We inspect hulls, caissons and pipelines for wall loss with work-class ROVs, and an ROV cannot hover steadily enough to scan.
We need a steerable crawler that an ROV sets on the steel, and that sweeps an ultrasonic probe over it. We fit each one to our own ROVs.

1. Six a year, each costing no more than €45,000 to build.
2. Works on carbon steel from flat plate down to 305 mm pipe, upright or overhead, through up to 3 mm of coating and growth. It moves round and along pipes; the ROV may reposition it.
3. Stays on the steel when power fails. A stop button at the surface cuts all drives.
4. Travels and sweeps at 20 mm/s, towing an umbilical that drags with 100 N. The sweep is at least 500 mm, across the direction of travel, with position reported.
5. Carries up to 3 kg of probes. The usual one is 19 mm across and 16 mm long, with a coax socket on top. It must measure walls up to 40 mm and cross 3 mm weld caps.
6. Works in seawater to 500 m, IP68.
7. Supply is 24 V and 250 W from the ROV, through a 16 mm umbilical.
8. The ROV's parallel jaw, 50 mm wide, grips a 19 mm round bar. Recovery by this bar is rated at 4.8 kN.
9. No more than 55 kg in air and 20 kg in water, without probes.
10. Fits our launch cage: 850 mm long, 800 mm wide and 360 mm high, loose lines apart.
11. The pilot must see the probe, and the steel ahead, in dark water.

# The design

**Staying on with the power off**

Thrusters and electromagnets let go when the supply fails, so permanent magnets hold the crawler. A fixed magnet under the body is the simple way. But with wheels touching 200 mm apart, a 305 mm pipe rises 37 mm between them. A magnet that clears it hangs at least 37 mm above flat plate, where it pulls little.

So the magnets go into the wheels. A neodymium ring of 130 x 80 x 20 mm lies between two mild steel discs of 140 mm, which are both poles and tread. I estimate 750 N of pull per wheel through 3 mm of growth, and 1.8 kN on thick bare steel.

**Letting each wheel lie on a pipe**

Upright wheels would spoil this on a pipe's length: the steel falls 45 mm across a wheel's 50 mm width, so one pole would lose contact. Each wheel therefore rides with its drive and float on a cradle that swings freely. A 305 mm pipe asks for 32 degrees; the cradle has 35 down and 3 up.

The pivots lie only 24 mm above the steel. A 250 N side load then tips a wheel with 6 N m, while its 750 N pull, acting over half its width, rights it with 19.

**A third foot that also pulls**

Two more driven wheels would add some 24 kg and break the mass limit, and would scrub in every turn. I take one trailing caster and steer by the difference in wheel speed.

In reverse, the drives' reaction tries to lift the caster. So it too is a magnetic wheel, of 80 mm. I estimate its pull at 860 N, which at 186 mm behind the axle gives 160 N m. The wheels' rated 60 N m and the overhanging head need about 93 on the flat. The caster's fork tilts 33 degrees each way, to keep both discs down.

**Sweeping in a straight line**

A swinging arm has fewer parts than a rail. For 500 mm over 90 degrees it needs a radius of 354 mm, and its arc wanders 52 mm either side of its mean line. On a 305 mm pipe the steel turns 20 degrees over that distance, each way, in every sweep.

A straight rail parallel to the pipe has no such error. Stroke 550, carriage 70 and two 5 mm buffers make it 630 mm long. The head swings down to reach the pipe's flank: 107 degrees at 305 mm, of the 110 available.

A Tr 14 x 6 screw moves the carriage on acetal gibs, which need no sealed bearings. At a friction of 0.15, a 70 mm guide jams when it is pushed more than 70 / (2 x 0.15) = 233 mm away from its rail. The screw runs only 20 mm behind the rail's middle and 31 above it.

**Keeping the probe down, even overhead**

Four 75 mm links make a parallelogram with 19 mm of float each way. One spring pushes with 33 N fully out and 67 N fully in. Three kilograms of probes weigh 29 N in air, so little is left for the holder at full reach; water helps.

The acetal shoe holds the probe 12 mm off the steel. Sound is four times faster in steel, so the second water echo arrives after the back wall of up to 48 mm. The shoe's 30 degree ramp rises 3.5 mm, for weld caps.

**One drive, used four times**

Four ready-made subsea actuators would strain the cost aim. Instead, one sealed can with a bought 24 V gearmotor, brake, encoder and amplifier serves all four axes, and one worm gear case serves three. A casting pattern would be spread over only 18 cases a year, so these are milled from block.

- **Wheels:** 0.1 N m x 23 x 0.75 x 40 x 0.45 gives 31 N m each. Climbing under water with 30 kg, probes and umbilical takes about 420 N, or 15 N m a wheel.
- **Head:** about 7 kg at 136 mm and 3 kg at 234 mm need 16 N m in air. Overhead, the probe's spring pushes back with up to 67 N instead of the 3 kg, which makes it 25, against 30.
- **Sweep:** the probe spring's 50 N, 98 mm ahead of the rail, presses each gib with about 120 N. At a friction of 0.15, gibs and shoe need about 55 N on a level rail. Hauling 3 kg of probes up an upright rail needs more: their weight adds 29 N and its tilt 2 x 0.15 x 29 x 118 / 70 = 15, which makes 99. The carriage's own 1.1 kg and the screw's offset from the rail add about 25. A limit of 100 would stall it, so the amplifier holds the steady thrust to 150. With the spring fully in, at 67 N, friction adds another 19, about 143 in all; if that stalls in the test, the limit must rise.

The worms lock themselves, and a brake backs each motor. When a wheel is plucked off bare steel, 1.8 kN acts 60 mm outside its bearing. In the 24 mm shaft that makes 79 MPa, against a yield of about 205 for 316.

**Sixty bar outside**

I size the housings for 60 bar, a fifth above the brief. Oil filling would save wall thickness but adds compensators and hoses. Dry 6061 is strong enough: 31 MPa at the can's turned groove and 43 MPa at the ends of the 124 mm junction bottle.

The bottle's 22 mm lids see 1.24 x 6 x (59/22)² = 54 MPa, or about 114 between two neighbouring ports. Yield is about 240.

Round housings and lids are turned, plates are milled, and both are hard anodised. Output shafts are turned from 316 and ground where bearings and seals run. Each wheel shaft has two seals, each backed by metal. Sea pressure pushes it in with 452 mm² x 6 MPa = 2.7 kN, which angular contact bearings take. Five zinc anodes protect the housings and the frame.

**A bar for the jaw, foam for the rest**

Weight and both wheels' pull on bare steel come to 540 + 3,600 = 4,140 N, within the 4.8 kN rating. The handle is bent from 19 mm 316 bar. Six M8 screws draw its base onto steel sleeves, so the polyethylene plate between base and deck carries no preload. At a proof load of 7.2 kN the bar, as a frame with fixed feet, bends the base with about 40 N m at each leg. Over a strip 50 mm wide, 5 mm plate would see 192 MPa of its 205, before the legs' lift between their screws. The base is 6 mm thick, which sees 133, again without that lift; the two together have to be worked out before the proof load.

Two syntactic foam floats fill the room round the drives. Ten kilograms more lift needs 17 litres, a layer about 130 mm thick over the whole plate. It would bury the handle, and a raised handle would break the 360 mm height.

**Leads that follow every joint**

The wheel drives' leads leave at the outer rear and loop back to the bottle, with slack for full camber. Leads to the head lie in loose loops over its axis, and a cable chain takes two of them to the carriage. The probe's coax bypasses the circuit board.

Every powered lead that leaves the bottle has its own fuse, so a short in one leaves the others powered. The depth sensor and leak tapes share the logic fuse. A relay in the surface stop loop cuts all four amplifiers, and the brakes fall in. Three cameras have their own LEDs; two lamps light the steel ahead of the wheels.

**Building and opening it**

Worm drives are first built up with their cans and mounts, and leak-tested. The bottle carries the bulkheads and deck; cradles slide in from the sides, then come tail, caster, rail and probe. Floats, leads, plate and handle go on last. Three screws release the tail, after which the rear lid brings the board out with it. Four screws take off the head drive to reach the front lid.

**Check against the brief**

1. Cost: not costed; parts, machining and assembly have to be priced against the €45,000 before release. The shared can and gear case, bought gearmotors and absence of moulds and castings serve it.
2. Surfaces: partly met. By its geometry it scans round pipes down to 305 mm; along small ones it can travel, but the probe reaches only the steel near the crown. The rest must be scanned round the girth, the ROV moving the crawler on after each turn: is that enough for the buyer? Magnet pull and grip are to be tested. Climbing needs a friction of at least 0.28 at the wheels. The probe's spring and the load's height above the steel unload them and raise this figure, by how much is to be worked out first.
3. Power loss and stop: held by magnets, worms and brakes; to be tested.
4. Sweep length met at 550 mm, with encoders. The drives are geared for 20 mm/s; holding it while towing, or while sweeping 3 kg up a wall within the thrust limit of 150 N, is to be tested.
5. Probes: 48 mm wall by calculation; weld caps and 3 kg overhead to be tested.
6. Depth and IP68: to be tested at 75 bar.
7. Supply: met in steady running, as drives at 192 W, lamps at 24 W and cameras at 9 W make 225 W. Short peaks of the drives are to be tested.
8. Recovery: the 19 mm bar has 60 mm of straight for the jaw. The whole load path is to be pull-tested at 4.8 kN, and the handle with its base and deck proof-loaded at 1.5 x 4.8 = 7.2 kN before release.
9. Mass in air: about 54 kg with cables, to be weighed. In water: missed, at about 30 kg. The 17 litres of foam would also add about 7 kg in air, so the buyer is asked: can the ROV carry 30 kg, or which limit may give way?
10. Cage: met, at about 745 x 713 x 320 mm with the head level.
11. Views: to be tested in dark water.

I accept some limits. The crawler turns on the spot only on pipes from 457 mm; on smaller ones the ROV sets it down along or round the pipe. Running along a small pipe, the straight rail keeps the probe on the steel only near the crown. On a wall in air it needs a safety line. On a floor that isn't steel it noses over when the head is lifted, as its weight with 3 kg of probes lies about 50 mm ahead of the axle. Chocks can be forgotten, so each crawler is to come with a deck stand, still to be drawn, on which it is kept: a polyethylene board of 140 x 60 x 12 mm under both feet of the front bulkhead, which bear 96 mm ahead of the axle. Set down anywhere else, it must be chocked.

Open points, not yet in the model that follows:

- For the buyer to answer: weight in water, small pipes scanned only round.
- To be drawn: the deck stand.

design.py (build123d, millimetres) builds the pieces and their assembly, and ends with product, the parts list, where each made piece names the folder of its shop programs. Its other words: bodies: what moves as one, the first standing still; joins: how the copies of a body hold; joints: a tree, each at 0 in the pose drawn; stops: copies that meet at the end of a range; loops: pins that close a linkage; couples: gears, screws, belts and cables; rolls: how it runs on the floor; springs: their two ends; cables: drawn only; order: each copy with the way it comes from, and how far; show: about six seconds of the product at work; along: threaded on before the wire is fixed; slings: cloth or cord fast to two bodies; yearly: how many are made in a year; spec: the ratings, loads, sizes and flows of such a product; drives: what moves each axis; tools: tool points with their payload. Part 1 of 4:

FILE: design.py
"""Subsea ultrasonic crawler: two magnetic drive wheels on camber cradles, a magnetic caster and a raster head.

X is across, Y forward, Z away from the steel. The origin lies on the steel, midway between the wheels.
"""

from collections import defaultdict
from functools import cache
from math import acos, cos, pi, radians, sin, sqrt, tan

from build123d import *


# Threads: pitch, clearance hole, cap head across, cap head's key
METRIC = {3: (0.5, 3.4, 5.5, 2.5), 4: (0.7, 4.5, 7, 3), 5: (0.8, 5.5, 8.5, 4), 6: (1, 6.6, 10, 5), 8: (1.25, 9, 13, 6)}
SHOULDER = {10: (8, 13, 16, 7), 16: (12, 18, 24, 11)}  # ISO 7379: thread, its length, head across, head high
SINK = 2.24  # head of an ISO 10642 screw, in diameters
PORT, PORT_PITCH = 11.11, 1.27  # 7/16-20 UNF stem of a small subsea connector
MAIN_PORT, MAIN_PORT_PITCH = 15.88, 1.41  # 5/8-18 UNF stem of the umbilical's connector
LEAD_IN, SLIP = 0.5, 0.05  # chamfer at bores and spigots; play of a spigot, off the shaft
CORD, GROOVE_W, GROOVE_DEEP = 2, 2.8, 1.5  # O-ring cord and its groove
DOWEL_FLOAT, DOWEL_PLAY = 1, 0.03  # of two dowels one locates; the other only clocks, in a slot toward the first with this room along and across

# Bridge plate, handle and perforated angle
PLATE_TOP, PLATE_T = 225, 8
PLATE_REAR, PLATE_KNEE, PLATE_FRONT, PLATE_HALF, PLATE_REAR_HALF = -175, 20, 105, 260, 190
VENT_D, VENT_PITCH, VENT_X = 50, 60, 172
VENTS = [(k * VENT_PITCH, -85) for k in (-1, 0, 1)] + [(s * VENT_X, y) for s in (-1, 1) for y in (-115, 15)]
LASHING_D, LASHINGS = 5, [(s * x, y) for s in (-1, 1) for x, y in ((245, 90), (140, -90))]
BASE_T, BASE_HALF, BASE_REAR, BASE_NECK, BASE_NECK_HALF, BASE_BEND, BASE_RISE, BASE_CORNER = 6, 76, -22, 85, 50, 6, 27, 5
HANDLE_D, HANDLE_Y, HANDLE_HALF, HANDLE_TOP, HANDLE_BEND, HANDLE_FOOT = 19, 11, 60, 85, 30, 0.5  # bar for an ROV's parallel jaw
HANDLE_SEAT = HANDLE_D + 0.3
HANDLE_BOLT_OFF, PLATE_SLEEVE = 22, (9, 16)  # a bolt on each side of each leg, drawn down on a steel sleeve through the plate
HANDLE_BOLTS = [(s * x, y) for s in (-1, 1) for x, y in ((HANDLE_HALF, HANDLE_Y - HANDLE_BOLT_OFF), (HANDLE_HALF, HANDLE_Y + HANDLE_BOLT_OFF), (58, 68))]
BOSS_D, BOSS_H, BOSS_Y = 38, 12, 10
PLATE_SLEEVES, PLATE_SLEEVE_HOLE = [*HANDLE_BOLTS, (0, BOSS_Y)], PLATE_SLEEVE[1] + 0.5
ANGLE_L, ANGLE_H, ANGLE_W, ANGLE_T, ANGLE_Y, ANGLE_Z = 296, 50, 45, 5, 121, 238
ANGLE_HOLES, ANGLE_HOLE_D, ANGLE_PITCH, ANGLE_HOLE_Z, ANGLE_SCREW_Z = 8, 24, 33.5, 28, 7
ROPE_D, FIST_D, FIST_AT, HITCH_ANGLE = 12, 54, (167, 40, 469), 40

# Buoyancy blocks: plan and side view
FLOAT_IN, FLOAT_REAR, FLOAT_FRONT, FLOAT_LOW, FLOAT_TOP, FLOAT_EDGE = 85, -240, 155, 55, 157, 6
FLOAT_PLAN = [(FLOAT_IN, FLOAT_REAR), (170, -233), (230, -212), (304, -48), (298, 62), (270, FLOAT_FRONT), (FLOAT_IN, FLOAT_FRONT)]
FLOAT_SIDE = [(FLOAT_REAR, 130), (-108, FLOAT_LOW), (FLOAT_FRONT, FLOAT_LOW), (FLOAT_FRONT, 104), (46, FLOAT_TOP), (-48, FLOAT_TOP), (FLOAT_REAR, 148)]
FLOAT_SEAT, SLEEVE_L, SLEEVE_D, FLOAT_BORE = 80, 32, 12, 18
STRAP_SLOT, STRAP_AT, STRAP_DEEP = (62, 6), (196, -117), 22
SEAM_X, SEAM_W, CAMERA_ROOM_Y, CAMERA_ROOM_TOP = 262, 2, 128, 86

# Wheels. Each pulls about 750 N through 3 mm of coating and growth, and up to 1.8 kN on thick bare steel
WHEEL_D, WHEEL_X, DISC_T, MAGNET_T, MAGNET_D, HUB_D, HUB_SPIGOT, HUB_PCD = 140, 100, 15, 20, 130, 80, 40, 60
HUB_FLANGE = MAGNET_T + 0.2  # the discs are drawn onto the hub, never onto the brittle magnet
JACK_PCD, GUARD_BELOW = 68, 2
AXLE_Z, WHEEL_W = WHEEL_D / 2, 2 * DISC_T + HUB_FLANGE
WHEEL_ARCH_D, WHEEL_ARCH_X = WHEEL_D + 8, WHEEL_X + WHEEL_W / 2 + 4
SHAFT_D, TRACK_D, STUB_D, COLLAR_D, WASHER_T = 25, 24, 20, 31, 6  # the bearings pass clear over the seals' track
JOURNAL_OVER, TRACK_LEAD_IN = 0.005, 1.5  # k5, under each bearing; journals and tracks are plunge-ground to Ra 0.4
JOURNAL_D = SHAFT_D + JOURNAL_OVER
GEAR_KEY, STUB_KEY, ARM_KEY = (8, 7, 32, 4), (6, 6, 40, 3.5), (6, 6, 13.8, 3.5)  # DIN 6885: wide, high, long, deep in the shaft

# Worm gear case, the same on both wheels and the head
GEAR_X, CASE_W, CASE_R, WORM_A, CASE_TOP, CHAMBER_D, COVER_PCD = 200, 56, 46, 40, 68, 68, 80
WORM_D, WORM_RATIO, WORM_SEAT, WORM_RELIEF_D, WORM_GEAR_AT, COLLAR_AT = 20, 40, 27.5, 24, -7, 14
COVER_T, COVER_SPIGOT, COVER_BOSS_D, COVER_BOSS, BLIND_BOSS = 8, 10, 56, 30, 19
MAIN_BEARING, WORM_BEARING, SCREW_BEARING = (25, 47, 12), (12, 32, 10), (8, 22, 7)  # 7005, 7201, 708
MAIN_SEAT, WORM_BORE, SCREW_SEAT = (size[1] + 0.01 for size in (MAIN_BEARING, WORM_BEARING, SCREW_BEARING))  # H7: the outer rings slide in
# DIN 988 shims behind the outer rings are picked on assembly, 0.2 to 0.9 thick, for 0.01 to 0.03 of end play in each pair;
# an output shaft has one at each end, and their difference centres the worm wheel
SHIM_T, MAIN_SHIM, WORM_SHIM, SCREW_SHIM = 0.5, (37, 47), (22, 32), (16, 22)
INNER_SEAL, OUTER_SEAL, SCREW_SEAL, INNER_SCREW_SEAL = (TRACK_D, 32, 5), (TRACK_D, 36, 6), (10, 18, 4), (10, 16, 4)
BACKING_T, SEAL_GAP = 3, 0.3  # metal with this narrow gap bears up each seal at 60 bar
BACKING_AT = COVER_BOSS - OUTER_SEAL[2] - BACKING_T
INNER_SEAL_AT = BACKING_AT - INNER_SEAL[2]
SCREW_BACKING_AT = SCREW_SEAL[2] + BACKING_T
# A breather makes one air space of each drive's gear room and servo can. It is drawn down to 0.5 bar through its relief valve
# as the leak test before a dive, and left so; its leak sensor then reports any rise of pressure or damp
VALVE_SEAT_D, VALVE_SUNK, CASE_BREATHER, NOSE_BREATHER, LEAK_SENSOR, LEAK_SENSOR_AT = 20, 2, (3, 18.5), (2, 16.4), (5, 8, 8), 23  # breathers: across, off the worm's axis

# Servo can, the same on all four drives
NOSE_SIDE, NOSE_T, NOSE_SCREWS, NOSE_SPIGOT, CAN_D, CAN_BORE, CAN_L, CAN_CAP_T, CAN_FLOOR = 56, 10, 46, 8, 55, 42, 124, 6, 14
CAN_PLUG_L, CAN_SEAL_AT, CAN_PCD, NOSE_SUNK, NOSE_BORE, CAN_COIL_R = 12, 6, 49, 3.5, 35, 13
CAN_RING, CAN_RING_D = (26, 29), 53.6  # a turned groove sets off the tube's collar
MOTOR_D, MOTOR_PCD, MOTOR_PILOT, MOTOR_SHAFT, MOTOR_FLAT, MOTOR_SHAFT_L, MOTOR_RATIO = 32, 26, 18, 8, 3.5, 32, 23
GEARHEAD_L, MOTOR_L, BRAKE_L, ENCODER_L, DRIVER_H, DRIVER_SCREWS = 32, 42, 14, 8, 6, 24
CAN_END = NOSE_T + CAN_L + CAN_CAP_T
STEM_L, PLUG_SEAT, PLUG_END, CONTACT_PCD = 12, 6, 42, 9
VALVE_STEM_L = 9.1  # stud length of ISO 11926-3: it ends clear of the worm wheel's teeth
DRIVE_PINS, CAMERA_PINS, LAMP_PINS = 6, 8, 4  # no plug mates with a port of another kind

# Chassis and camber cradles
WALL, BULK_Y, BULK_HALF, BULK_LOW, CHEEK_LOW = 12, 102, 72, 12, 22
REAR_T, REAR_LOW, REAR_CORNER = 16, 48, 54  # driven round a 305 mm pipe, the steel rises 45 mm between wheels and caster
REAR_Y = BULK_Y - WALL + REAR_T
MID_HALF, MID_SCREW_X, MID_WAIST, MID_FOOT_R = 67, 42, (72, 108), 12
DECK_TOP = PLATE_TOP - PLATE_T
BULK_TOP, DECK_SCREW_X = DECK_TOP - WALL, 60
PIVOT_X, PIVOT_Z, PIVOT_D, BUSH_D, BUSH_L, BUSH_FLANGE, BUSH_GAP = 58, 24, 10, 14, 12, 1.8, 2
# The cambers swing freely, so each magnet keeps both its discs on the steel as the heading changes: 32 degrees along a 305 mm pipe, 0 round it.
# The pivots lie low: 250 N sideways tip a wheel with 6 N m, and its 750 N right it with 19.
# The crawler turns on the spot on pipes from 457 mm; on smaller ones, whose crown would meet a servo can, it is set down along or round the pipe
CAMBER, CAMBER_UP = 35, 3
STOP_R, STOP_END, DROOPS = 52, 4, (CAMBER, 20, 5)  # a screw in one of three holes limits how far a cradle hangs while the ROV carries it
STOP_HOLES = [(STOP_R * sin(radians(STOP_END - a)), STOP_R * cos(radians(STOP_END - a))) for a in DROOPS]  # from the right pivot
BEAM_T, BEAM_FOOT, BEAM_NOTCH, BEAM_LEG, BEAM_END_TOP, BEAM_DOWELS_Z = 16, 13, 18, 14, 69, (49, 63)
CRADLE_Y = BULK_Y - WALL - BUSH_GAP
CRADLE_X = GEAR_X - CASE_W / 2 - COVER_T - WALL
CRADLE_LOW, CRADLE_BELLY, CRADLE_NOSE, ARM_SCREWS_Z, ARM_DOWEL_Z = 42, 30, 160, (49, 73), 61
FLOAT_BOLTS = [(128, CRADLE_Y - WALL / 2), (128, WALL / 2 - CRADLE_Y), (CRADLE_X + WALL / 2, 112)]
ANODE_D, ANODE_T, ANODE_AT, TAIL_ANODE_AT, ARM_ANODE_AT, LID_ANODE_AT = 36, 12, (122, 60), (-185, 144), (209, 105), (0, 43)  # on both cradles, the tail, the right head arm and the bottle

# Junction bottle, for 60 bar outside
BOTTLE_Z, BOTTLE_D, BOTTLE_SEAT, BOTTLE_BORE, BOTTLE_PCD = 138, 124, 118, 100, 109
LID_D, LID_T, LID_SPIGOT = 128, 10, 12
# One row of four ports, whose sleeves are gripped from above and below; the lamps share a Y-lead, as do two cameras, and the raster with its home switch
FRONT_PORTS = [(26 * (k - 1.5), 12) for k in range(4)]
LAMP_PORT, PROBE_PORT, RASTER_PORT, CAMERA_PORT = FRONT_PORTS
REAR_PORTS = [(s * x, z) for x, z in ((34.5, 22), (38, -14)) for s in (-1, 1)]  # 15 mm for a finger between any two sleeves
LEFT_PORT, RIGHT_PORT, HEAD_PORT, REAR_CAMERA_PORT = REAR_PORTS
MAIN_PORT_AT, DEPTH_PORT_AT, RELIEF_PORT_AT = (0, 38), (10.5, 9), (-10.5, 9)
LEAK_TAPE = (94, 99, 2)  # a ring of it inside each lid: in any attitude the bottle's lowest point lies on one of the two
TRAY_T, TRAY_BEND, TRAY_Z, TRAY_L, TRAY_HALF, TRAY_TAB_HALF, TRAY_DROP, TRAY_SCREWS = 3, 3, -20, 170, 40, 20, 20, [(-12, -33), (12, -33)]
BOARD_L, BOARD_W, BOARD_T, BOARD_LIFT, BOARD_HOLES = 150, 80, 1.6, 8, [(x, y) for x in (-35, 35) for y in (-70, 70)]
TRAY_NECK, TRAY_CORNER, STANDOFF_D, SERVICE_LOOP_Y = -BOARD_L / 2 - 3, 3, 4.2, -38

# Tail and caster. Where the wheels pull 750 N its magnet pulls about 860 N, 186 mm behind the axle when backing: 160 N m.
# In reverse the wheels are held to their rated 60 N m together; the head's overhang and the probe's spring make that 93 N m on the flat,
# and 125 head down on a wall in air, where a safety line is used
TAIL_W, TAIL_FOOT, TAIL_FOOT_TOP, TAIL_LOW, TAIL_TOP, TAIL_END, CASTER_Y = 40, 14, 72, 126, 160, -268, -222
TAIL_SCREWS = [(-11, 64), (11, 64)]
TAIL_PAD_Z, TAIL_PAD_H, TAIL_PAD_T = 109, 18, 18  # a pad, screwed to the rear lid high above the foot, takes the tail's moment
REAR_LID_Y = -BULK_Y - LID_T
# Round a 305 mm pipe the kingpin is raked 40 degrees, which leaves 10 mm of the trail. The fork tilts in its knuckle,
# so that both discs stay on the steel at any swivel
CASTER_D, CASTER_DISC_T, CASTER_MAGNET, CASTER_GUARD_BELOW, TRAIL, CASTER_TILT, TILT_Z = 80, 12.5, (20, 75, 30), 1, 36, 33, 92
FORK_W, FORK_GAP, FORK_CROWN, TILT_PIN_L, KNUCKLE_W, KNUCKLE_HEAD = 70, 56, 20, 50, 24, 20
CASTER_BORE, CASTER_COLLAR, AXLE_SEAT, SWIVEL_D, SWIVEL_SEAT = 16, CASTER_MAGNET[2] + 0.2, PIVOT_D - 0.02, 16, 20
KINGPIN_L, KINGPIN_WELL_D = 30, 28  # its head lies in a well, 3.5 mm under the umbilical
KNUCKLE_TOP, KNUCKLE_GAP = TAIL_LOW - BUSH_GAP, FORK_CROWN + 2 * BUSH_GAP
SWIVEL_TOP = KNUCKLE_TOP + KINGPIN_L - BUSH_GAP
UMBILICAL_D, GRIP_Y, GRIP_W, GRIP_L, GRIP_H, GRIP_SCREW_X, GRIP_SUNK = 16, -252, 42, 30, 33, 13, 8  # DIN 3015-1, group 2

# Raster head of 550 mm stroke, ahead of the bridge plate and a little wider than the floats
HEAD_Y, HEAD_Z, HEAD_ARM_X, HEAD_ARM_T = 164, 82, 59, 14
HEAD_LIFT, HEAD_DROP = 60, 110  # it swings down onto a pipe that is scanned round its girth, as small as 305 mm; it is parked before the crawler turns
CHEEK_X, CHEEK_SCREWS_Z = CASE_W / 2 + COVER_T, (30, 62)
RAIL_Y, RAIL_Z, RAIL_L, RAIL_H, RAIL_T, RAIL_HOLE_D, RAIL_HOLE_PITCH = 300, 67, 630, 50, 12, 20, 38
RAIL_END_SCREWS_Z, RAIL_DOWEL_Z, RAIL_ARM_SCREWS_Z = (48, 58), 84, (60, 74)
STROKE, CARRIAGE_L, CARRIAGE_T, BUFFER_T, BUFFER_Z = 550, 70, 8, 5, 35
CARRIAGE_X = -STROKE / 2  # parked at the left end
SCREW_Y, SCREW_Z, SCREW_D, SCREW_LEAD, NUT_D, NUT_L, NUT_PEG = 280, 98, 14, 6, 22, 30, 2  # Tr 14 x 6 P3: the nut's 11 mm bore passes both 10 mm journals
MODULE, TEETH, GEAR_W, GEAR_L, GEAR_HUB, GEAR_SET_Z, BACKLASH = 1, 45, 8, 18, 22, 5, 0.1
GEAR_A = MODULE * TEETH
DRIVE_PLATE_T, GEAR_ROOM_R, GEAR_SEAL_R, GEAR_SCREW_R, GEAR_COVER_R, GEAR_COVER_H = 21, 25, 28.5, 34.5, 39, 30
GEAR_COVER_SCREWS = [(-GEAR_SCREW_R, 0), (GEAR_A + GEAR_SCREW_R, 0)] + [(x, s * GEAR_SCREW_R) for x in (0, GEAR_A) for s in (-1, 1)]
GEAR_COVER_DOWELS, GEAR_COVER_SLOT_DEEP, GEAR_VALVE_AT = [(GEAR_A / 2, s * GEAR_SCREW_R) for s in (-1, 1)], 8.5, (GEAR_A / 2, -18)
GIB_FRONT, GIB_LOW, GIB_TOP, GIB_HOOK, GIB_PLAY, GIB_SCREW_X, GIB_SCREWS_Z = 310, 28, 119, 9, 0.2, 26, (35, 110)
CHAIN_Y, CHAIN_W, CHAIN_H, CHAIN_R, CHAIN_PITCH, CHAIN_LOOP_X = 330, 20, 12, 18, 13, 32
CHAIN_TRAY_W, CHAIN_TRAY_T, CHAIN_TRAY_TOP, CHAIN_SCREW_X, CHAIN_TAB_X = 22, 8, 32, -8, 12
CHAIN_NOTCH, CHAIN_NOTCH_X = (44, 11), -44
SWITCH_AT, SWITCH_PITCH = (315, 45), 1  # M8 x 1, IEC 60947-5-2

# Probe holder: a sprung parallelogram, which side loads cannot jam, carries the gimbal
PROBE_X, PROBE_Y, GIMBAL_Z, PROBE_PITCH, PROBE_ROLL = -20, 398, 14, 15, 25
LINK_L, LINK_W, LINK_T, LINK_Y, LINKS_Z, LINK_SWING, LINK_AXLE_D, LINK_PLAY = 75, 14, 5, 348, (59, 95), 15, 10, 0.2  # ahead of the cable chain
LINK_RISE, LINK_SHIFT = LINK_L * sin(radians(LINK_SWING)), LINK_L * (1 - cos(radians(LINK_SWING)))
HOLDER_W, HOLDER_CORNER = 26, 3.2
GUIDE_LOW, GUIDE_TOP, GUIDE_COLUMN, GUIDE_WALL, GUIDE_END, GUIDE_NOSE_TOP, GUIDE_SCREWS_Z = 49, 104, 357, 397, 408, 79, (62, 90)
YOKE_HALF, YOKE_LEDGE, YOKE_ROOF, YOKE_TOP, YOKE_POST, YOKE_LIP, YOKE_PEAK = 35, 20, 28, 36, 16, 7, 92  # from the gimbal's centre
RING_D, RING_H, SHOE_D, SHOE_TOP, SHOE_RAMP, SHOE_RAMP_ANGLE = 52, 10, 36, 11, 6, 30  # the ramp climbs a 3 mm weld cap
PROBE_D, PROBE_L, WATER_GAP = 19, 16, 12  # the water's second echo comes after the back wall of up to 48 mm of steel
PROBE_TOP, PROBE_STUD, PROBE_STUD_PITCH, ELBOW_Z, ELBOW_L = WATER_GAP + PROBE_L - GIMBAL_Z, 4.83, 0.79, 5, 12  # Microdot 10-32 UNF
PIN_D, PIN_L, PIN_THREAD, PIN_HEAD = 5.5, 10, (4, 6), (8.5, 2.4)  # DIN 923 M4 x 10: two of these screws let a worn shoe out
PIN_RUN, SHOE_PIN_SEAT, RING_PIN_SEAT, SHOE_SET_Z = PIN_D + 0.1, RING_D / 2 + 0.2 - PIN_L, RING_D / 2 - 0.5, 7
SPRING_WIRE, SPRING_D, SPRING_COILS, SPRING_FREE = 1.6, 18, 15, 113  # 33 to 67 N: it holds 3 kg of probes on the steel overhead, over the whole float
SPRING_Y, SPRING_FOOT, SPRING_SEAT = 384, 46, 101
SPRING_L = SPRING_SEAT - SPRING_FOOT

# Cameras and lamps
CLAMP_BORE, CLAMP_D, CLAMP_T, CLAMP_TAIL, CLAMP_REACH, CLAMP_SLIT, CLAMP_SLIT_Y = 30, 40, 12, 19, 28, 1, -9
# The lamps shine under the rail, on the steel ahead of the wheels. The probe's track lies in the rail's shadow, so each camera has its own ring of LEDs
LAMP_BAR_HALF, LAMP_BAR, LAMP_BAR_SCREWS_X, LAMP_TILT = 100, 14, (-45, 0, 45), 40
CAMERA_BACK, CAMERA_NOSE, CAMERA_LEDS, CAMERA_LED_PCD, CAMERA_RIBS = 28, 21, 8, 24, (8, 11, 14, 17)
SIDE_CAMERA_AT, SIDE_CAMERA_TILT = (150, 74), 75  # close to the head's axis, so that the raster servo swings round it at up to 5 degrees of camber
PROBE_CAMERA_AT, PROBE_CAMERA_TILT, SPACER_D, SPACER_L = (366, 77), 100, 10, 10

DOWN = (Align.CENTER, Align.CENTER, Align.MAX)
UP = (Align.CENTER, Align.CENTER, Align.MIN)


# ---------------------------------------------------------------- Features that many pieces share


def turned(*corners):
    """Revolves a half section about Z. A corner is (diameter, z), or (diameter, z, chamfer)."""
    spots, line = [Vector(c[0] / 2, c[1]) for c in corners], []
    for k, corner in enumerate(corners):
        beside = (spots[k - 1], spots[(k + 1) % len(spots)])
        line += [spots[k] + (p - spots[k]).normalized() * corner[2] for p in beside] if corner[2:] else [spots[k]]
    with BuildSketch(Plane.XZ, mode=Mode.PRIVATE) as half:
        Polygon(*line, align=None)
    revolve(half.sketch, Axis.Z)


def seal_groove(d, bore, z, way=1):
    """Corners of an O-ring's groove about z, in a spigot of diameter d."""
    near, far, root = z - way * GROOVE_W / 2, z + way * GROOVE_W / 2, bore - 2 * GROOVE_DEEP
    return [(d, near), (root, near), (root, far), (d, far)]


def facing(at, way, x=None):
    """A place whose Z points along way."""
    return Location(Plane(at, x_dir=x, z_dir=way))


def bore(d, depth, lead_in=0):
    """A flat-bottomed hole down from each current location."""
    Cylinder(d / 2, depth, align=DOWN, mode=Mode.SUBTRACT)
    if lead_in:
        Cone(d / 2, d / 2 + lead_in, lead_in, align=DOWN, mode=Mode.SUBTRACT)


def drilled(d, depth):
    """A blind hole that ends in the drill's point."""
    bore(d, depth)
    with Locations((0, 0, -depth)):
        Cone(0, d / 2, d / 2 * tan(radians(20)), align=DOWN, mode=Mode.SUBTRACT)


def tapped(d, depth):
    """A blind thread; its tap drill goes three pitches deeper."""
    bore(d, depth)
    drilled(d - METRIC[d][0], depth + 3 * METRIC[d][0])


def clearance(d, depth, sunk=0):
    """A screw's clearance hole, counterbored if sunk."""
    bore(METRIC[d][1], depth)
    if sunk:
        bore(METRIC[d][2] + 1, sunk)


def countersunk(d, depth):
    bore(METRIC[d][1], depth)
    Cone(d / 2, SINK * d / 2, (SINK - 1) * d / 2, align=DOWN, mode=Mode.SUBTRACT)


def dowel_slot(d, at, depth):
    """Down from a place, and long in Y."""
    with BuildSketch(Plane(at), mode=Mode.PRIVATE) as slot:
        SlotOverall(d + DOWEL_FLOAT, d + DOWEL_PLAY, rotation=90)
    extrude(slot.sketch, -depth, mode=Mode.SUBTRACT)


def shaft_keyway(d, key, z, long=None):
    """A DIN 6885 keyway about z, on the +X side of a shaft."""
    with BuildSketch(Plane((d / 2, 0, z), x_dir=(0, 0, 1), z_dir=(1, 0, 0)), mode=Mode.PRIVATE) as slot:
        SlotOverall(long or key[2], key[0] - 0.02)  # P9
    extrude(slot.sketch, -key[3], mode=Mode.SUBTRACT)


def hub_reach(d, key):
    """From the axis to the floor of a hub's keyway."""
    return d / 2 + key[1] - key[3] + 0.3


def hub_keyway(d, key):
    Box(hub_reach(d, key), key[0], 200, align=(Align.MIN, Align.CENTER, Align.CENTER), mode=Mode.SUBTRACT)


def shaft_flat(z0, z1):
    with Locations((MOTOR_FLAT, 0, z0)):
        Box(5, 10, z1 - z0, align=(Align.MIN, Align.CENTER, Align.MIN), mode=Mode.SUBTRACT)


def hex_socket(across, z, depth):
    with BuildSketch(Plane.XY.offset(z), mode=Mode.PRIVATE) as key:
        RegularPolygon(across / 2, 6, major_radius=False)
    extrude(key.sketch, -depth, mode=Mode.SUBTRACT)


def hexagon(across, z, high):
    with BuildSketch(Plane.XY.offset(z), mode=Mode.PRIVATE) as flats:
        RegularPolygon(across / 2, 6, major_radius=False)
    extrude(flats.sketch, high)


def circle_of(pcd, count, start=0, z=0):
    return [(pcd / 2 * cos(a), pcd / 2 * sin(a), z) for a in (radians(start + k * 360 / count) for k in range(count))]


def square_of(side, z=0):
    return [(a * side / 2, b * side / 2, z) for a in (-1, 1) for b in (-1, 1)]


# ---------------------------------------------------------------- Top side


def make_bridge_plate():
    half = [(PLATE_REAR_HALF, PLATE_REAR), (PLATE_HALF, PLATE_KNEE), (PLATE_HALF, PLATE_FRONT)]
    with BuildPart() as plate:
        with BuildSketch() as plan:
            Polygon(*half, *[(-x, y) for x, y in half[::-1]], align=None)
            fillet(plan.vertices(), 12)
        extrude(amount=-PLATE_T)
        with Locations(*VENTS):
            bore(VENT_D, PLATE_T)
        with Locations(*LASHINGS):
            bore(LASHING_D, PLATE_T)
        with Locations(*PLATE_SLEEVES):
            bore(PLATE_SLEEVE_HOLE, PLATE_T)
    return plate.part


def make_plate_sleeve():
    """Takes a bolt's preload from the handle's base to the deck, so that none lies on the polyethylene."""
    inside, outside = PLATE_SLEEVE
    with BuildPart() as sleeve:
        turned((inside, 0), (outside, 0, 0.3), (outside, PLATE_T, 0.3), (inside, PLATE_T))
    return sleeve.part


def float_block():
    """The faceted outside of the right buoyancy block, before its edges are rounded."""
    with BuildPart() as skin:
        with BuildSketch():
            Polygon(*FLOAT_PLAN, align=None)
        extrude(amount=2 * FLOAT_TOP)
        with BuildSketch(Plane.YZ):
            Polygon(*FLOAT_SIDE, align=None)
        extrude(amount=400, mode=Mode.INTERSECT)
    return skin.part


def seam_line():
    """Up the front and over the top of the right block, where its outer slab is bonded on."""
    with BuildLine(Plane.YZ.offset(SEAM_X), mode=Mode.PRIVATE) as line:
        FilletPolyline(*FLOAT_SIDE[2:], radius=FLOAT_EDGE)
    return line.wire()


@cache
def make_right_float():
    rooms = [  # x0, x1, y0, y1, roof: gear case, servo can, cradle, front notch, camera, wheel shaft
        (CRADLE_X - 14, GEAR_X + 52, -CASE_R - 18, CASE_R + 6, AXLE_Z + CASE_TOP + 1),
        (GEAR_X - 30, GEAR_X + 30, FLOAT_REAR - 20, 0, AXLE_Z + CASE_TOP + 1),
        (FLOAT_IN - 20, CRADLE_X + 24, -CRADLE_Y - 6, CRADLE_Y + 6, FLOAT_SEAT),
        (FLOAT_IN - 20, GEAR_X + 30, 0, FLOAT_FRONT + 20, FLOAT_SEAT),
        (CRADLE_X, GEAR_X + 30, CAMERA_ROOM_Y, FLOAT_FRONT + 20, CAMERA_ROOM_TOP),
        (WHEEL_X, CRADLE_X + WALL, -TRACK_D, TRACK_D, AXLE_Z + TRACK_D / 2 + 4),
    ]
    with BuildPart() as block:
        add(float_block())
        fillet(block.edges(), FLOAT_EDGE)
        for x0, x1, y0, y1, roof in rooms:
            with BuildSketch(Plane.XY.offset(roof)):
                with Locations(((x0 + x1) / 2, (y0 + y1) / 2)):
                    RectangleRounded(x1 - x0, y1 - y0, 11)
            extrude(amount=-roof, mode=Mode.SUBTRACT)
        with Locations(facing((FLOAT_IN, 0, AXLE_Z), (-1, 0, 0))):  # wheel arch
            bore(WHEEL_ARCH_D, WHEEL_ARCH_X - FLOAT_IN)
        with Locations(*[(x, y, FLOAT_TOP) for x, y in FLOAT_BOLTS]):
            bore(SLEEVE_D + 0.5, FLOAT_TOP)
            bore(FLOAT_BORE + 1, FLOAT_TOP - FLOAT_SEAT - SLEEVE_L)
        with BuildSketch(Plane.XY.offset(FLOAT_TOP)):  # slot for a tie-down strap, which also vents the room below
            with Locations(STRAP_AT):
                SlotOverall(*STRAP_SLOT)
        extrude(amount=-STRAP_DEEP, mode=Mode.SUBTRACT)
        seam = seam_line()
        with BuildSketch(Plane(seam @ 0, x_dir=(seam % 0).cross(Vector(1, 0, 0)), z_dir=seam % 0)):
            Circle(SEAM_W / 2)
        sweep(path=seam, mode=Mode.SUBTRACT)
    return block.part


def make_left_float():
    with BuildPart() as block:
        add(make_right_float())
        mirror(about=Plane.YZ, mode=Mode.REPLACE)
    return block.part


def make_float_sleeve():
    """Takes the bolt's load, so that the foam isn't crushed."""
    with BuildPart() as sleeve:
        turned((6.6, 0), (SLEEVE_D, 0, LEAD_IN), (SLEEVE_D, SLEEVE_L), (FLOAT_BORE, SLEEVE_L), (FLOAT_BORE, SLEEVE_L + 3, LEAD_IN), (6.6, SLEEVE_L + 3))
    return sleeve.part


def make_handle_base():
    with BuildPart() as base:
        with BuildSketch(Plane.YZ) as side:
            Polygon((BASE_REAR, 0), (ANGLE_Y, 0), (ANGLE_Y, BASE_RISE), (ANGLE_Y - BASE_T, BASE_RISE), (ANGLE_Y - BASE_T, BASE_T), (BASE_REAR, BASE_T), align=None)
            fillet(side.vertices().sort_by_distance((ANGLE_Y, 0))[0], BASE_BEND + BASE_T)
            fillet(side.vertices().sort_by_distance((ANGLE_Y - BASE_T, BASE_T))[0], BASE_BEND)
        extrude(amount=BASE_HALF, both=True)
        with BuildSketch() as plan:
            half = [(BASE_HALF, BASE_REAR), (BASE_HALF, BASE_NECK), (BASE_NECK_HALF, BASE_NECK), (BASE_NECK_HALF, ANGLE_Y + 20)]
            Polygon(*half, *[(-x, y) for x, y in half[::-1]], align=None)
            fillet(plan.vertices(), BASE_CORNER)
        extrude(amount=BASE_RISE, mode=Mode.INTERSECT)
        with Locations((0, 0, BASE_T)):
            with Locations(*HANDLE_BOLTS):
                clearance(8, BASE_T)
            with Locations((0, BOSS_Y)):
                clearance(6, BASE_T)
            with Locations((-HANDLE_HALF, HANDLE_Y), (HANDLE_HALF, HANDLE_Y)):
                bore(HANDLE_SEAT, BASE_T)
        with Locations(*[facing((x, ANGLE_Y, ANGLE_Z + ANGLE_SCREW_Z - PLATE_TOP), (0, 1, 0)) for x in (-ANGLE_PITCH, ANGLE_PITCH)]):
            clearance(5, BASE_T)
    return base.part


def make_handle():
    with BuildPart() as handle:
        with BuildLine(Plane.XZ) as way:
            FilletPolyline((-HANDLE_HALF, HANDLE_FOOT), (-HANDLE_HALF, HANDLE_TOP), (HANDLE_HALF, HANDLE_TOP), (HANDLE_HALF, HANDLE_FOOT), radius=HANDLE_BEND)
        with BuildSketch(Plane.XY.offset(HANDLE_FOOT)):
            with Locations((-HANDLE_HALF, 0)):
                Circle(HANDLE_D / 2)
        sweep(path=way.line)
    return handle.part


def make_jaw_pad():
    """The ROV's jaw lands on it, under the handle."""
    with BuildPart() as pad:
        turned((6.6, 0), (BOSS_D, 0, LEAD_IN), (BOSS_D, BOSS_H, 2), (11, BOSS_H), (11, BOSS_H - 6), (6.6, BOSS_H - 6))
    return pad.part


def make_angle():
    with BuildPart() as angle:
        with BuildSketch(Plane.YZ):
            Polygon((0, 0), (ANGLE_T, 0), (ANGLE_T, ANGLE_H - ANGLE_T), (ANGLE_W, ANGLE_H - ANGLE_T), (ANGLE_W, ANGLE_H), (0, ANGLE_H), align=None)
        extrude(amount=ANGLE_L / 2, both=True)
        with Locations(facing((0, 0, ANGLE_HOLE_Z), (0, -1, 0), (1, 0, 0))):
            with GridLocations(ANGLE_PITCH, 0, ANGLE_HOLES, 1):
                bore(ANGLE_HOLE_D, ANGLE_T)
        with Locations(*[facing((x, 0, ANGLE_SCREW_Z), (0, -1, 0)) for x in (-ANGLE_PITCH, ANGLE_PITCH)]):
            clearance(5, ANGLE_T)
    return angle.part


# ---------------------------------------------------------------- Chassis


def make_deck():
    with BuildPart() as deck:
        with BuildSketch():
            RectangleRounded(2 * BULK_HALF, 2 * BULK_Y, 4)
        extrude(amount=-WALL)
        with Locations(*HANDLE_BOLTS):
            bore(8, WALL)
        with Locations((0, BOSS_Y)):
            bore(6, WALL)
        with GridLocations(2 * DECK_SCREW_X, 2 * BULK_Y - WALL, 2, 2):
            countersunk(5, WALL)
        with GridLocations(2 * MID_SCREW_X, 0, 2, 1):
            countersunk(5, WALL)
        with Locations(*[facing((x, BULK_Y, -LAMP_BAR / 2), (0, 1, 0)) for x in LAMP_BAR_SCREWS_X]):
            tapped(5, 12)
    return deck.part


def mirrored(half):
    """The corners of an outline from those of its right half."""
    return [*half, *[(-x, y) for x, y in half[::-1]]]


def can_slot():
    """The head's servo passes under the front and the middle bulkhead."""
    with Locations((0, HEAD_Z - WORM_A - 20)):
        SlotCenterToCenter(40, CAN_D + 2, rotation=90, mode=Mode.SUBTRACT)


def deck_threads(x, z):
    with Locations(*[facing((s * x, BULK_TOP, z), (0, 1, 0)) for s in (-1, 1)]):
        tapped(5, 15)


def make_front_bulkhead():
    """Stands across the chassis; Z = 0 is its outer face."""
    with BuildPart() as wall:
        with BuildSketch() as outline:
            Polygon(*mirrored([(BULK_HALF, BULK_LOW), (BULK_HALF, BULK_TOP)]), align=None)
            can_slot()
            fillet(outline.vertices().group_by(Axis.Y)[0], 5)
        extrude(amount=-WALL)
        with Locations((0, BOTTLE_Z)):
            bore(BOTTLE_SEAT, WALL, LEAD_IN)
        with Locations(*[facing((s * PIVOT_X, PIVOT_Z, -WALL), (0, 0, -1)) for s in (-1, 1)]):
            bore(BUSH_D, WALL, LEAD_IN)
        with Locations(*[facing((s * (CHEEK_X + WALL / 2), z, -WALL), (0, 0, -1)) for s in (-1, 1) for z in CHEEK_SCREWS_Z]):
            clearance(5, WALL, 5.5)
        deck_threads(DECK_SCREW_X, -WALL / 2)
    return wall.part


def make_middle_bulkhead():
    """Hangs from the deck over the wheels' axis, under the handle; Z = 0 is its rear face.
    Its feet carry the camber pivots, and its legs stop the cradles' beams and widen below the bottle's bore."""
    up, inside, foot = radians(CAMBER_UP), CAN_D / 2 + 1, PIVOT_Z + MID_FOOT_R
    stop = PIVOT_X - BEAM_T / 2 * cos(up) - (BEAM_END_TOP - PIVOT_Z) * sin(up)
    with BuildPart() as wall:
        with BuildSketch() as outline:
            Polygon(*mirrored([(inside, BULK_LOW), (PIVOT_X, BULK_LOW), (PIVOT_X, foot), (stop, foot), (stop, MID_WAIST[0]), (MID_HALF, MID_WAIST[1]), (MID_HALF, BULK_TOP)]), align=None)
            with Locations((-PIVOT_X, PIVOT_Z), (PIVOT_X, PIVOT_Z)):
                Circle(MID_FOOT_R)
            can_slot()
            fillet(outline.vertices().filter_by(lambda v: v.Y < BULK_TOP - 1 and abs(abs(v.X) - PIVOT_X) > 1 and abs(v.Y - HEAD_Z + WORM_A) > 1), 6.5)
        extrude(amount=-WALL)
        with Locations((0, BOTTLE_Z)):
            bore(BOTTLE_D + 0.2, WALL, LEAD_IN)
        with Locations((-PIVOT_X, PIVOT_Z), (PIVOT_X, PIVOT_Z)):
            bore(BUSH_D, WALL, LEAD_IN)
        deck_threads(MID_SCREW_X, -WALL / 2)
    return wall.part


def make_rear_bulkhead():
    """Thicker than the others, for the tail's moment; Z = 0 is the floor of the lid's recess."""
    proud = REAR_T - WALL
    with BuildPart() as wall:
        with BuildSketch(Plane.XY.offset(proud)) as outline:
            Polygon(*mirrored([(TAIL_W / 2, REAR_LOW), (BULK_HALF, REAR_CORNER), (BULK_HALF, BULK_TOP)]), align=None)
            fillet(outline.vertices().group_by(Axis.Y)[1], 5)
            for s in (-1, 1):  # the stop screws run in these slots, and hang on their outer ends
                SlotArc(CenterArc((s * PIVOT_X, PIVOT_Z), STOP_R, 90 - s * STOP_END, s * (CAMBER + CAMBER_UP + 1), mode=Mode.PRIVATE), PIVOT_D + 0.1, mode=Mode.SUBTRACT)
        extrude(amount=-REAR_T)
        with Locations((0, BOTTLE_Z, proud)):
            bore(LID_D + 0.5, proud)
            bore(BOTTLE_SEAT, REAR_T)
        with Locations(facing((0, BOTTLE_Z, -WALL), (0, 0, -1))):
            bore(BOTTLE_SEAT, WALL, LEAD_IN)
        with Locations(*[(x, z, proud) for x, z in TAIL_SCREWS]):
            bore(8, REAR_T)
        deck_threads(DECK_SCREW_X, -WALL / 2)
    return wall.part


def make_bottle():
    """The junction bottle's tube, which is also the spine of the chassis."""
    end, shoulder = BULK_Y - 0.1, BULK_Y - WALL
    with BuildPart() as tube:
        half = [(BOTTLE_D, shoulder, LEAD_IN), (BOTTLE_SEAT - SLIP, shoulder), (BOTTLE_SEAT - SLIP, end, LEAD_IN), (BOTTLE_BORE, end, 1)]
        turned(*half, *[(c[0], -c[1], *c[2:]) for c in half[::-1]])
        for s in (-1, 1):
            with Locations(facing((0, 0, s * end), (0, 0, s), (1, 0, 0))):
                with Locations(*circle_of(BOTTLE_PCD, 6)):
                    tapped(4, 11)
    return tube.part


def make_lid(front):
    """An end cap of the bottle; Z = 0 bears on the bulkhead."""
    spigot = BOTTLE_BORE - SLIP
    with BuildPart() as lid:
        turned((0, LID_T), (0, -LID_SPIGOT), (spigot, -LID_SPIGOT, 1), *seal_groove(spigot, BOTTLE_BORE, -5), (spigot, 0), (LID_D, 0, LEAD_IN), (LID_D, LID_T, 1.5))
        with Locations((0, 0, LID_T)):
            with Locations(*circle_of(BOTTLE_PCD, 6)):
                clearance(4, LID_T)
            with Locations(*(FRONT_PORTS if front else REAR_PORTS + [DEPTH_PORT_AT, RELIEF_PORT_AT])):
                bore(PORT, LID_T + LID_SPIGOT)
            if front:
                with Locations(LID_ANODE_AT):
                    tapped(6, 12)
            else:
                with Locations(MAIN_PORT_AT):
                    bore(MAIN_PORT, LID_T + LID_SPIGOT)
                with Locations((0, TAIL_PAD_Z - BOTTLE_Z)):
                    tapped(8, 14)
        if not front:
            with Locations(*[facing((x, y, -LID_SPIGOT), (0, 0, -1)) for x, y in TRAY_SCREWS]):
                tapped(4, 9)
    return lid.part


def make_front_lid():
    return make_lid(True)


def make_rear_lid():
    return make_lid(False)


TRAY_START = LID_SPIGOT - BULK_Y  # the tray hangs on the rear lid, and comes out with it once the tail's three screws are undone


def make_board_tray():
    """Origin on its underside, under the middle of the board."""
    with BuildPart() as tray:
        with BuildSketch(Plane.YZ) as side:
            Polygon((TRAY_START, -TRAY_DROP), (TRAY_START + TRAY_T, -TRAY_DROP), (TRAY_START + TRAY_T, 0), (TRAY_START + TRAY_L, 0), (TRAY_START + TRAY_L, TRAY_T), (TRAY_START, TRAY_T), align=None)
            fillet(side.vertices().sort_by_distance((TRAY_START, TRAY_T))[0], TRAY_BEND + TRAY_T)
            fillet(side.vertices().sort_by_distance((TRAY_START + TRAY_T, 0))[0], TRAY_BEND)
        extrude(amount=TRAY_HALF, both=True)
        with BuildSketch() as plan:
            half = [(TRAY_TAB_HALF, TRAY_START - 10), (TRAY_TAB_HALF, TRAY_NECK), (TRAY_HALF, TRAY_NECK), (TRAY_HALF, TRAY_START + TRAY_L)]
            Polygon(*half, *[(-x, y) for x, y in half[::-1]], align=None)
            fillet(plan.vertices(), TRAY_CORNER)
        extrude(amount=TRAY_DROP, both=True, mode=Mode.INTERSECT)
        with Locations(*[(x, y, TRAY_T) for x, y in BOARD_HOLES]):
            bore(STANDOFF_D, TRAY_T)
        with Locations(*[facing((x, TRAY_START, z - TRAY_Z), (0, -1, 0)) for x, z in TRAY_SCREWS]):
            clearance(4, TRAY_T)
    return tray.part


def make_junction_board():
    with BuildPart() as board:
        Box(BOARD_W, BOARD_L, BOARD_T, align=UP)
        with Locations(*[(x, y, BOARD_T) for x, y in BOARD_HOLES]):
            bore(3.2, BOARD_T)
    return board.part


def flanged_bush(pin, seat):
    """Water-lubricated, and trapped by its flange. Its bore allows for closing in as it is pressed and as it swells."""
    with BuildPart() as bush:
        turned((pin + 0.2, -BUSH_L, 0.3), (seat + 0.08, -BUSH_L, LEAD_IN), (seat + 0.08, 0), (seat + 4, 0), (seat + 4, BUSH_FLANGE), (pin + 0.2, BUSH_FLANGE, 0.3))
    return bush.part


def make_bush():
    """For the camber pivots, the caster's tilt and the lead screw."""
    return flanged_bush(PIVOT_D, BUSH_D)


def make_thrust_washer():
    """Under the head of a cradle's front pivot screw."""
    with BuildPart() as washer:
        turned((PIVOT_D + 0.2, 0), (BUSH_D + 4, 0), (BUSH_D + 4, BUSH_FLANGE), (PIVOT_D + 0.2, BUSH_FLANGE))
    return washer.part


def make_swivel_bush():
    return flanged_bush(SWIVEL_D, SWIVEL_SEAT)


def make_tail():
    """Drawn from the side: X is forward from the wheels' axis, Y is the height."""
    with BuildPart() as tail:
        with BuildSketch() as side:
            neck, low = REAR_LID_Y - 4, TAIL_PAD_Z - TAIL_PAD_H / 2
            pad = [(neck, low - 8), (REAR_LID_Y, low), (REAR_LID_Y, low + TAIL_PAD_H)]
            front = [(-REAR_Y, REAR_LOW), (-REAR_Y, TAIL_FOOT_TOP), (neck, TAIL_FOOT_TOP), *pad, (-154, TAIL_TOP)]
            under = [(-153, TAIL_LOW), (-153, 98), (-135, 80), (-126, 60), (-126, REAR_LOW + 3)]  # clear of the caster at every swivel and tilt
            Polygon(*front, (TAIL_END, TAIL_TOP), (TAIL_END, TAIL_LOW), *under, align=None)
            fillet(side.vertices().filter_by(lambda v: TAIL_END + 1 < v.X < REAR_LID_Y - 1 and v.Y > REAR_LOW + 4), 8.5)
            fillet(side.vertices().group_by(Axis.X)[0], 3)
        extrude(amount=TAIL_W / 2, both=True)
        with Locations(facing((CASTER_Y, TAIL_TOP, 0), (0, 1, 0))):
            bore(KINGPIN_WELL_D, TAIL_TOP - SWIVEL_TOP)
        with Locations(facing((CASTER_Y, SWIVEL_TOP, 0), (0, 1, 0))):
            bore(SWIVEL_SEAT, SWIVEL_TOP - TAIL_LOW, LEAD_IN)
        with Locations(facing((*TAIL_ANODE_AT, -TAIL_W / 2), (0, 0, -1))):
            tapped(6, 12)
        with Locations(*[facing((GRIP_Y, TAIL_TOP, s * GRIP_SCREW_X), (0, 1, 0)) for s in (-1, 1)]):
            tapped(6, 14)
        with Locations(*[facing((-REAR_Y - 2 * TAIL_FOOT, z, x), (-1, 0, 0)) for x, z in TAIL_SCREWS]):
            clearance(8, 2 * TAIL_FOOT, TAIL_FOOT)
        with Locations(facing((REAR_LID_Y - 3 * TAIL_PAD_T, TAIL_PAD_Z, 0), (-1, 0, 0))):
            clearance(8, 3 * TAIL_PAD_T, 2 * TAIL_PAD_T)
    return tail.part


def make_caster_knuckle():
    """Drawn from the side: X runs from the swivel toward the wheel, Y is the height. Its roof stops the fork's crown both ways."""
    tilt, half = radians(CASTER_TILT), KNUCKLE_W / 2
    roof, start = TILT_Z + FORK_CROWN / 2 / cos(tilt) + half * tan(tilt), TRAIL - KNUCKLE_GAP / 2 - BUSH_L
    end, under = TRAIL + KNUCKLE_GAP / 2 + BUSH_L, KNUCKLE_TOP - KNUCKLE_HEAD
    with BuildPart() as knuckle:
        with BuildSketch() as side:
            Polygon((-half, KNUCKLE_TOP), (-half, under), (start, under), (start, TILT_Z - half), (end, TILT_Z - half), (end, KNUCKLE_TOP), align=None)
            chamfer(side.vertices().sort_by_distance((end, KNUCKLE_TOP))[0], 6)
        extrude(amount=half, both=True)
        fillet(knuckle.edges().filter_by(Axis.X).group_by(Axis.Y)[0], half - 1)
        with Locations((TRAIL, roof)):
            Box(KNUCKLE_GAP, 100, KNUCKLE_W, align=(Align.CENTER, Align.MAX, Align.CENTER), mode=Mode.SUBTRACT)
        with Locations(facing((end, TILT_Z, 0), (1, 0, 0))):
            bore(BUSH_D, end - start)
        with Locations(facing((0, KNUCKLE_TOP, 0), (0, 1, 0))):
            bore(SHOULDER[SWIVEL_D][0], KNUCKLE_HEAD)
    return knuckle.part


def make_caster_fork():
    """Drawn from the side, about the wheel's axle."""
    high, half = TILT_Z - CASTER_D / 2, FORK_CROWN / 2
    with BuildPart() as fork:
        with BuildSketch():
            Circle(half)
            Rectangle(FORK_CROWN, high + half, align=(Align.CENTER, Align.MIN))
        extrude(amount=FORK_W / 2, both=True)
        with Locations((0, high - half)):
            Box(100, 100, FORK_GAP, align=(Align.CENTER, Align.MAX, Align.CENTER), mode=Mode.SUBTRACT)
        with Locations((0, 0, FORK_W / 2)):
            bore(AXLE_SEAT, FORK_W, LEAD_IN)
        with Locations(facing((half, high, 0), (1, 0, 0))):
            bore(AXLE_SEAT, FORK_CROWN, LEAD_IN)
    return fork.part


def guard_ring(magnet_d, magnet_t, outside, edge):
    """Covers a magnet's rim, just under the tread."""
    inside, wide = magnet_d + 0.2, magnet_t - 0.2
    with BuildPart() as guard:
        turned((inside, 0, edge), (outside, 0, edge), (outside, wide, edge), (inside, wide, edge))
    return guard.part


def make_caster_disc():
    with BuildPart() as disc:
        turned((CASTER_BORE, 0, LEAD_IN), (CASTER_D, 0, 1), (CASTER_D, CASTER_DISC_T, 1), (CASTER_BORE, CASTER_DISC_T, LEAD_IN))
    return disc.part


def make_caster_sleeve():
    """The discs are pressed up to its collar, never onto the brittle magnet."""
    end, seat = FORK_GAP / 2 - 0.2, CASTER_BORE + 0.04
    with BuildPart() as sleeve:
        half = [(CASTER_MAGNET[0] - 0.2, CASTER_COLLAR / 2, LEAD_IN), (seat, CASTER_COLLAR / 2), (seat, end, LEAD_IN), (PIVOT_D + 0.1, end, 0.3)]
        turned(*half, *[(c[0], -c[1], *c[2:]) for c in half[::-1]])
    return sleeve.part


def make_caster_guard():
    return guard_ring(*CASTER_MAGNET[1:], CASTER_D - 2 * CASTER_GUARD_BELOW, 0.3)

# ---------------------------------------------------------------- Cradles and wheels


def make_cradle_plate():
    """Drawn from the side, about the wheel's axis."""
    belly, low, top = CRADLE_BELLY - AXLE_Z, CRADLE_LOW - AXLE_Z, FLOAT_SEAT - AXLE_Z
    with BuildPart() as plate:
        with BuildSketch() as side:
            Polygon((-CRADLE_Y, low), (-66, low), (-40, belly), (40, belly), (66, low), (CRADLE_NOSE - 22, low), (CRADLE_NOSE, low + 22), (CRADLE_NOSE, top),
                    (CASE_R, top), (CASE_R, CASE_R), (-CASE_R, CASE_R), (-CASE_R, top), (-CRADLE_Y, top), align=None)
            fillet(side.vertices().filter_by(lambda v: v.X > 1 - CRADLE_Y), 6.5)
        extrude(amount=WALL / 2, both=True)
        with Locations((0, 0, WALL / 2)):
            bore(COVER_BOSS_D, WALL, LEAD_IN)
            with Locations(*circle_of(COVER_PCD, 4, 45)):
                clearance(5, WALL)
            with Locations((WALL / 2 - CRADLE_Y, -AXLE_Z), (CRADLE_Y - WALL / 2, -AXLE_Z)):
                with Locations(*[(0, z) for z in ARM_SCREWS_Z]):
                    clearance(6, WALL)
                with Locations((0, ARM_DOWEL_Z)):
                    bore(6, WALL, LEAD_IN)
            with Locations((ANODE_AT[0], ANODE_AT[1] - AXLE_Z)):
                bore(6, WALL)
            with Locations((SIDE_CAMERA_AT[0], SIDE_CAMERA_AT[1] - AXLE_Z)):
                bore(5, WALL)
        with Locations(facing((FLOAT_BOLTS[2][1], top, 0), (0, 1, 0))):
            tapped(6, 12)
    return plate.part


def make_cradle_arm(rear=False):
    """Drawn from behind, about the camber pivot. Stainless, for its threads. The rear one has an ear for the stop screw, and serves on either side."""
    start, end, low, top = BEAM_T / 2, CRADLE_X - PIVOT_X, CRADLE_LOW - PIVOT_Z, FLOAT_SEAT - PIVOT_Z
    inboard = [(18, top), (5, 62), (-16, 62), (-42, 46), (-14, low)] if rear else [(start, top), (start, low)]
    with BuildPart() as arm:
        with BuildSketch() as side:
            Polygon((end, low), (end, top), *inboard, align=None)
            if rear:
                fillet(side.vertices().filter_by(lambda v: v.X < end - 1), 9)
        extrude(amount=WALL / 2, both=True)
        if rear:
            with Locations(*[(x, z, WALL / 2) for x, z in STOP_HOLES]):
                bore(8, WALL)
            hole, slot = [(0, z - PIVOT_Z, WALL / 2) for z in BEAM_DOWELS_Z]
            with Locations(hole):
                bore(6, WALL)
            dowel_slot(6, slot, WALL)
        else:
            with Locations(*[facing((start, z - PIVOT_Z, 0), (-1, 0, 0)) for z in ARM_SCREWS_Z]):
                tapped(6, 12)
        with Locations(*[facing((end, z - PIVOT_Z, 0), (1, 0, 0)) for z in ARM_SCREWS_Z]):
            tapped(6, 15)
        with Locations(facing((end, ARM_DOWEL_Z - PIVOT_Z, 0), (1, 0, 0))):
            drilled(6, 11)
        with Locations(facing((FLOAT_BOLTS[0][0] - PIVOT_X, top, 0), (0, 1, 0))):
            tapped(6, 12)
    return arm.part


def make_rear_cradle_arm():
    return make_cradle_arm(True)


def make_cradle_beam():
    """Closes the cradle inboard of its wheel. Drawn from the side, with its heights. Both pivots hang from it, one in a fork
    on the wheels' axis and one in front: further back the steel of a small pipe would meet them."""
    back, tine, leg = WALL - CRADLE_Y, BEAM_NOTCH / 2 + WALL, CRADLE_Y - BEAM_LEG
    fork = [(-tine, CRADLE_LOW), (-tine, BEAM_FOOT), (-BEAM_NOTCH / 2, BEAM_FOOT), (-BEAM_NOTCH / 2, CRADLE_LOW)]
    with BuildPart() as beam:
        with BuildSketch() as side:
            Polygon((back, CRADLE_LOW), *mirrored(fork), (leg, CRADLE_LOW), (leg, BEAM_FOOT), (CRADLE_Y, BEAM_FOOT), (CRADLE_Y, FLOAT_SEAT),
                    (leg, FLOAT_SEAT), (tine, BEAM_END_TOP), (back, BEAM_END_TOP), align=None)
            fillet(side.vertices().filter_by(lambda v: back + 1 < v.X < CRADLE_Y - 1 and v.Y > BEAM_FOOT + 1), 4.2)
        extrude(amount=BEAM_T / 2, both=True)
        with Locations(facing((-tine, PIVOT_Z, 0), (-1, 0, 0))):
            bore(PIVOT_D, WALL)
            bore(8, tine + CRADLE_Y)
        with Locations(*[facing((back, z, 0), (-1, 0, 0)) for z in BEAM_DOWELS_Z]):
            drilled(6, 11)
        with Locations(*[(CRADLE_Y - WALL / 2, z, BEAM_T / 2) for z in ARM_SCREWS_Z]):
            clearance(6, BEAM_T)
    return beam.part


def make_wheel_hub():
    with BuildPart() as hub:
        half = [(HUB_D - 0.2, HUB_FLANGE / 2, LEAD_IN), (HUB_SPIGOT - SLIP, HUB_FLANGE / 2), (HUB_SPIGOT - SLIP, WHEEL_W / 2, LEAD_IN), (STUB_D, WHEEL_W / 2, LEAD_IN)]
        turned(*half, *[(c[0], -c[1], *c[2:]) for c in half[::-1]])
        with Locations(*circle_of(HUB_PCD, 8, 0, HUB_FLANGE / 2)):
            bore(6, HUB_FLANGE)
        hub_keyway(STUB_D, STUB_KEY)
    return hub.part


def make_pole_disc():
    """Its knurled rim is the tread. Four jacking screws, bearing on the hub, let it down onto the magnet and lift it off again."""
    with BuildPart() as disc:
        turned((HUB_SPIGOT, 0, LEAD_IN), (WHEEL_D, 0, 1), (WHEEL_D, DISC_T, 1), (HUB_SPIGOT, DISC_T, LEAD_IN))
        with Locations(*circle_of(HUB_PCD, 4, 0, DISC_T)):
            countersunk(6, DISC_T)
        with Locations(*circle_of(JACK_PCD, 4, 22.5, DISC_T)):
            bore(6, DISC_T)
    return disc.part


def make_magnet_guard():
    return guard_ring(MAGNET_D, MAGNET_T, WHEEL_D - 2 * GUARD_BELOW, LEAD_IN)


WHEEL_SHOULDER = GEAR_X - WHEEL_X - WHEEL_W / 2
ARM_KEY_END = HEAD_ARM_X + HEAD_ARM_T - 0.1
BEARING_END = CASE_W / 2 + MAIN_BEARING[2]
COLLAR = [(JOURNAL_D, COLLAR_AT), (COLLAR_D, COLLAR_AT, LEAD_IN), (COLLAR_D, CASE_W / 2, LEAD_IN), (JOURNAL_D, CASE_W / 2)]


def seal_track(shoulder):
    """From a bearing's seat to a stub's shoulder, with a slender lead-in for the lips."""
    return [(JOURNAL_D, BEARING_END), (TRACK_D, BEARING_END + LEAD_IN), (TRACK_D, shoulder - TRACK_LEAD_IN), (TRACK_D - 1, shoulder), (STUB_D - 0.02, shoulder)]


def make_wheel_shaft():
    """Z = 0 is the middle of the gear case."""
    end = WHEEL_SHOULDER + WHEEL_W - 0.5
    with BuildPart() as shaft:
        turned((0, -BEARING_END), (JOURNAL_D, -BEARING_END, 1), *COLLAR, *seal_track(WHEEL_SHOULDER), (STUB_D - 0.02, end, 1), (0, end))
        shaft_keyway(JOURNAL_D, GEAR_KEY, WORM_GEAR_AT)
        shaft_keyway(STUB_D, STUB_KEY, WHEEL_SHOULDER + WHEEL_W / 2)
        with Locations((0, 0, end)):
            tapped(6, 15)
    return shaft.part


def make_head_shaft():
    end = HEAD_ARM_X + HEAD_ARM_T - 0.5
    with BuildPart() as shaft:
        stub = [*seal_track(HEAD_ARM_X), (STUB_D - 0.02, end, 1), (0, end)]
        turned(*[(c[0], -c[1], *c[2:]) for c in stub[::-1]], *COLLAR, *stub)
        shaft_keyway(JOURNAL_D, GEAR_KEY, WORM_GEAR_AT)
        for s in (-1, 1):
            shaft_keyway(STUB_D, ARM_KEY, s * ARM_KEY_END, 2 * ARM_KEY[2])
            with Locations(facing((0, 0, s * end), (0, 0, s))):
                tapped(6, 15)
    return shaft.part


def make_shaft_washer():
    with BuildPart() as washer:
        turned((6.6, 0), (30, 0, LEAD_IN), (30, WASHER_T, 1), (6.6, WASHER_T))
        with Locations((0, 0, WASHER_T)):
            countersunk(6, WASHER_T)
    return washer.part


# ---------------------------------------------------------------- Worm gear case and servo can

SERVO_FACE = facing((-CASE_R, WORM_A, 0), (-1, 0, 0), (0, 1, 0))
VALVE_SEAT = facing((CASE_R - VALVE_SUNK, 0, 0), (1, 0, 0), (0, 1, 0))


def make_gear_case():
    """About the output axis; the worm lies along X at Y = WORM_A."""
    with BuildPart() as case:
        with BuildSketch() as side:
            Circle(CASE_R)
            Rectangle(2 * CASE_R, CASE_TOP, align=(Align.CENTER, Align.MIN))
            fillet(side.vertices().sort_by_distance((CASE_R, CASE_TOP))[0], 8)
        extrude(amount=CASE_W / 2, both=True)
        for s in (-1, 1):
            with Locations(facing((0, 0, s * CASE_W / 2), (0, 0, s), (1, 0, 0))):
                bore(CHAMBER_D, CASE_W, 1)
                with Locations(*circle_of(COVER_PCD, 4, 45)):
                    tapped(5, 11)
        with Locations(SERVO_FACE):
            depth = CASE_R + WORM_SEAT + WORM_BEARING[2]
            bore(CAN_BORE, NOSE_SPIGOT + 0.2, 1)
            bore(WORM_BORE, depth)
            bore(WORM_RELIEF_D, depth + 1)
            with Locations(*square_of(NOSE_SCREWS)):
                tapped(4, 7)
            with Locations((-CASE_BREATHER[1], 0)):
                bore(CASE_BREATHER[0], CASE_R)
        with Locations(VALVE_SEAT * Pos(0, 0, VALVE_SUNK)):
            bore(VALVE_SEAT_D, VALVE_SUNK)
            bore(PORT, CASE_R)
    return case.part
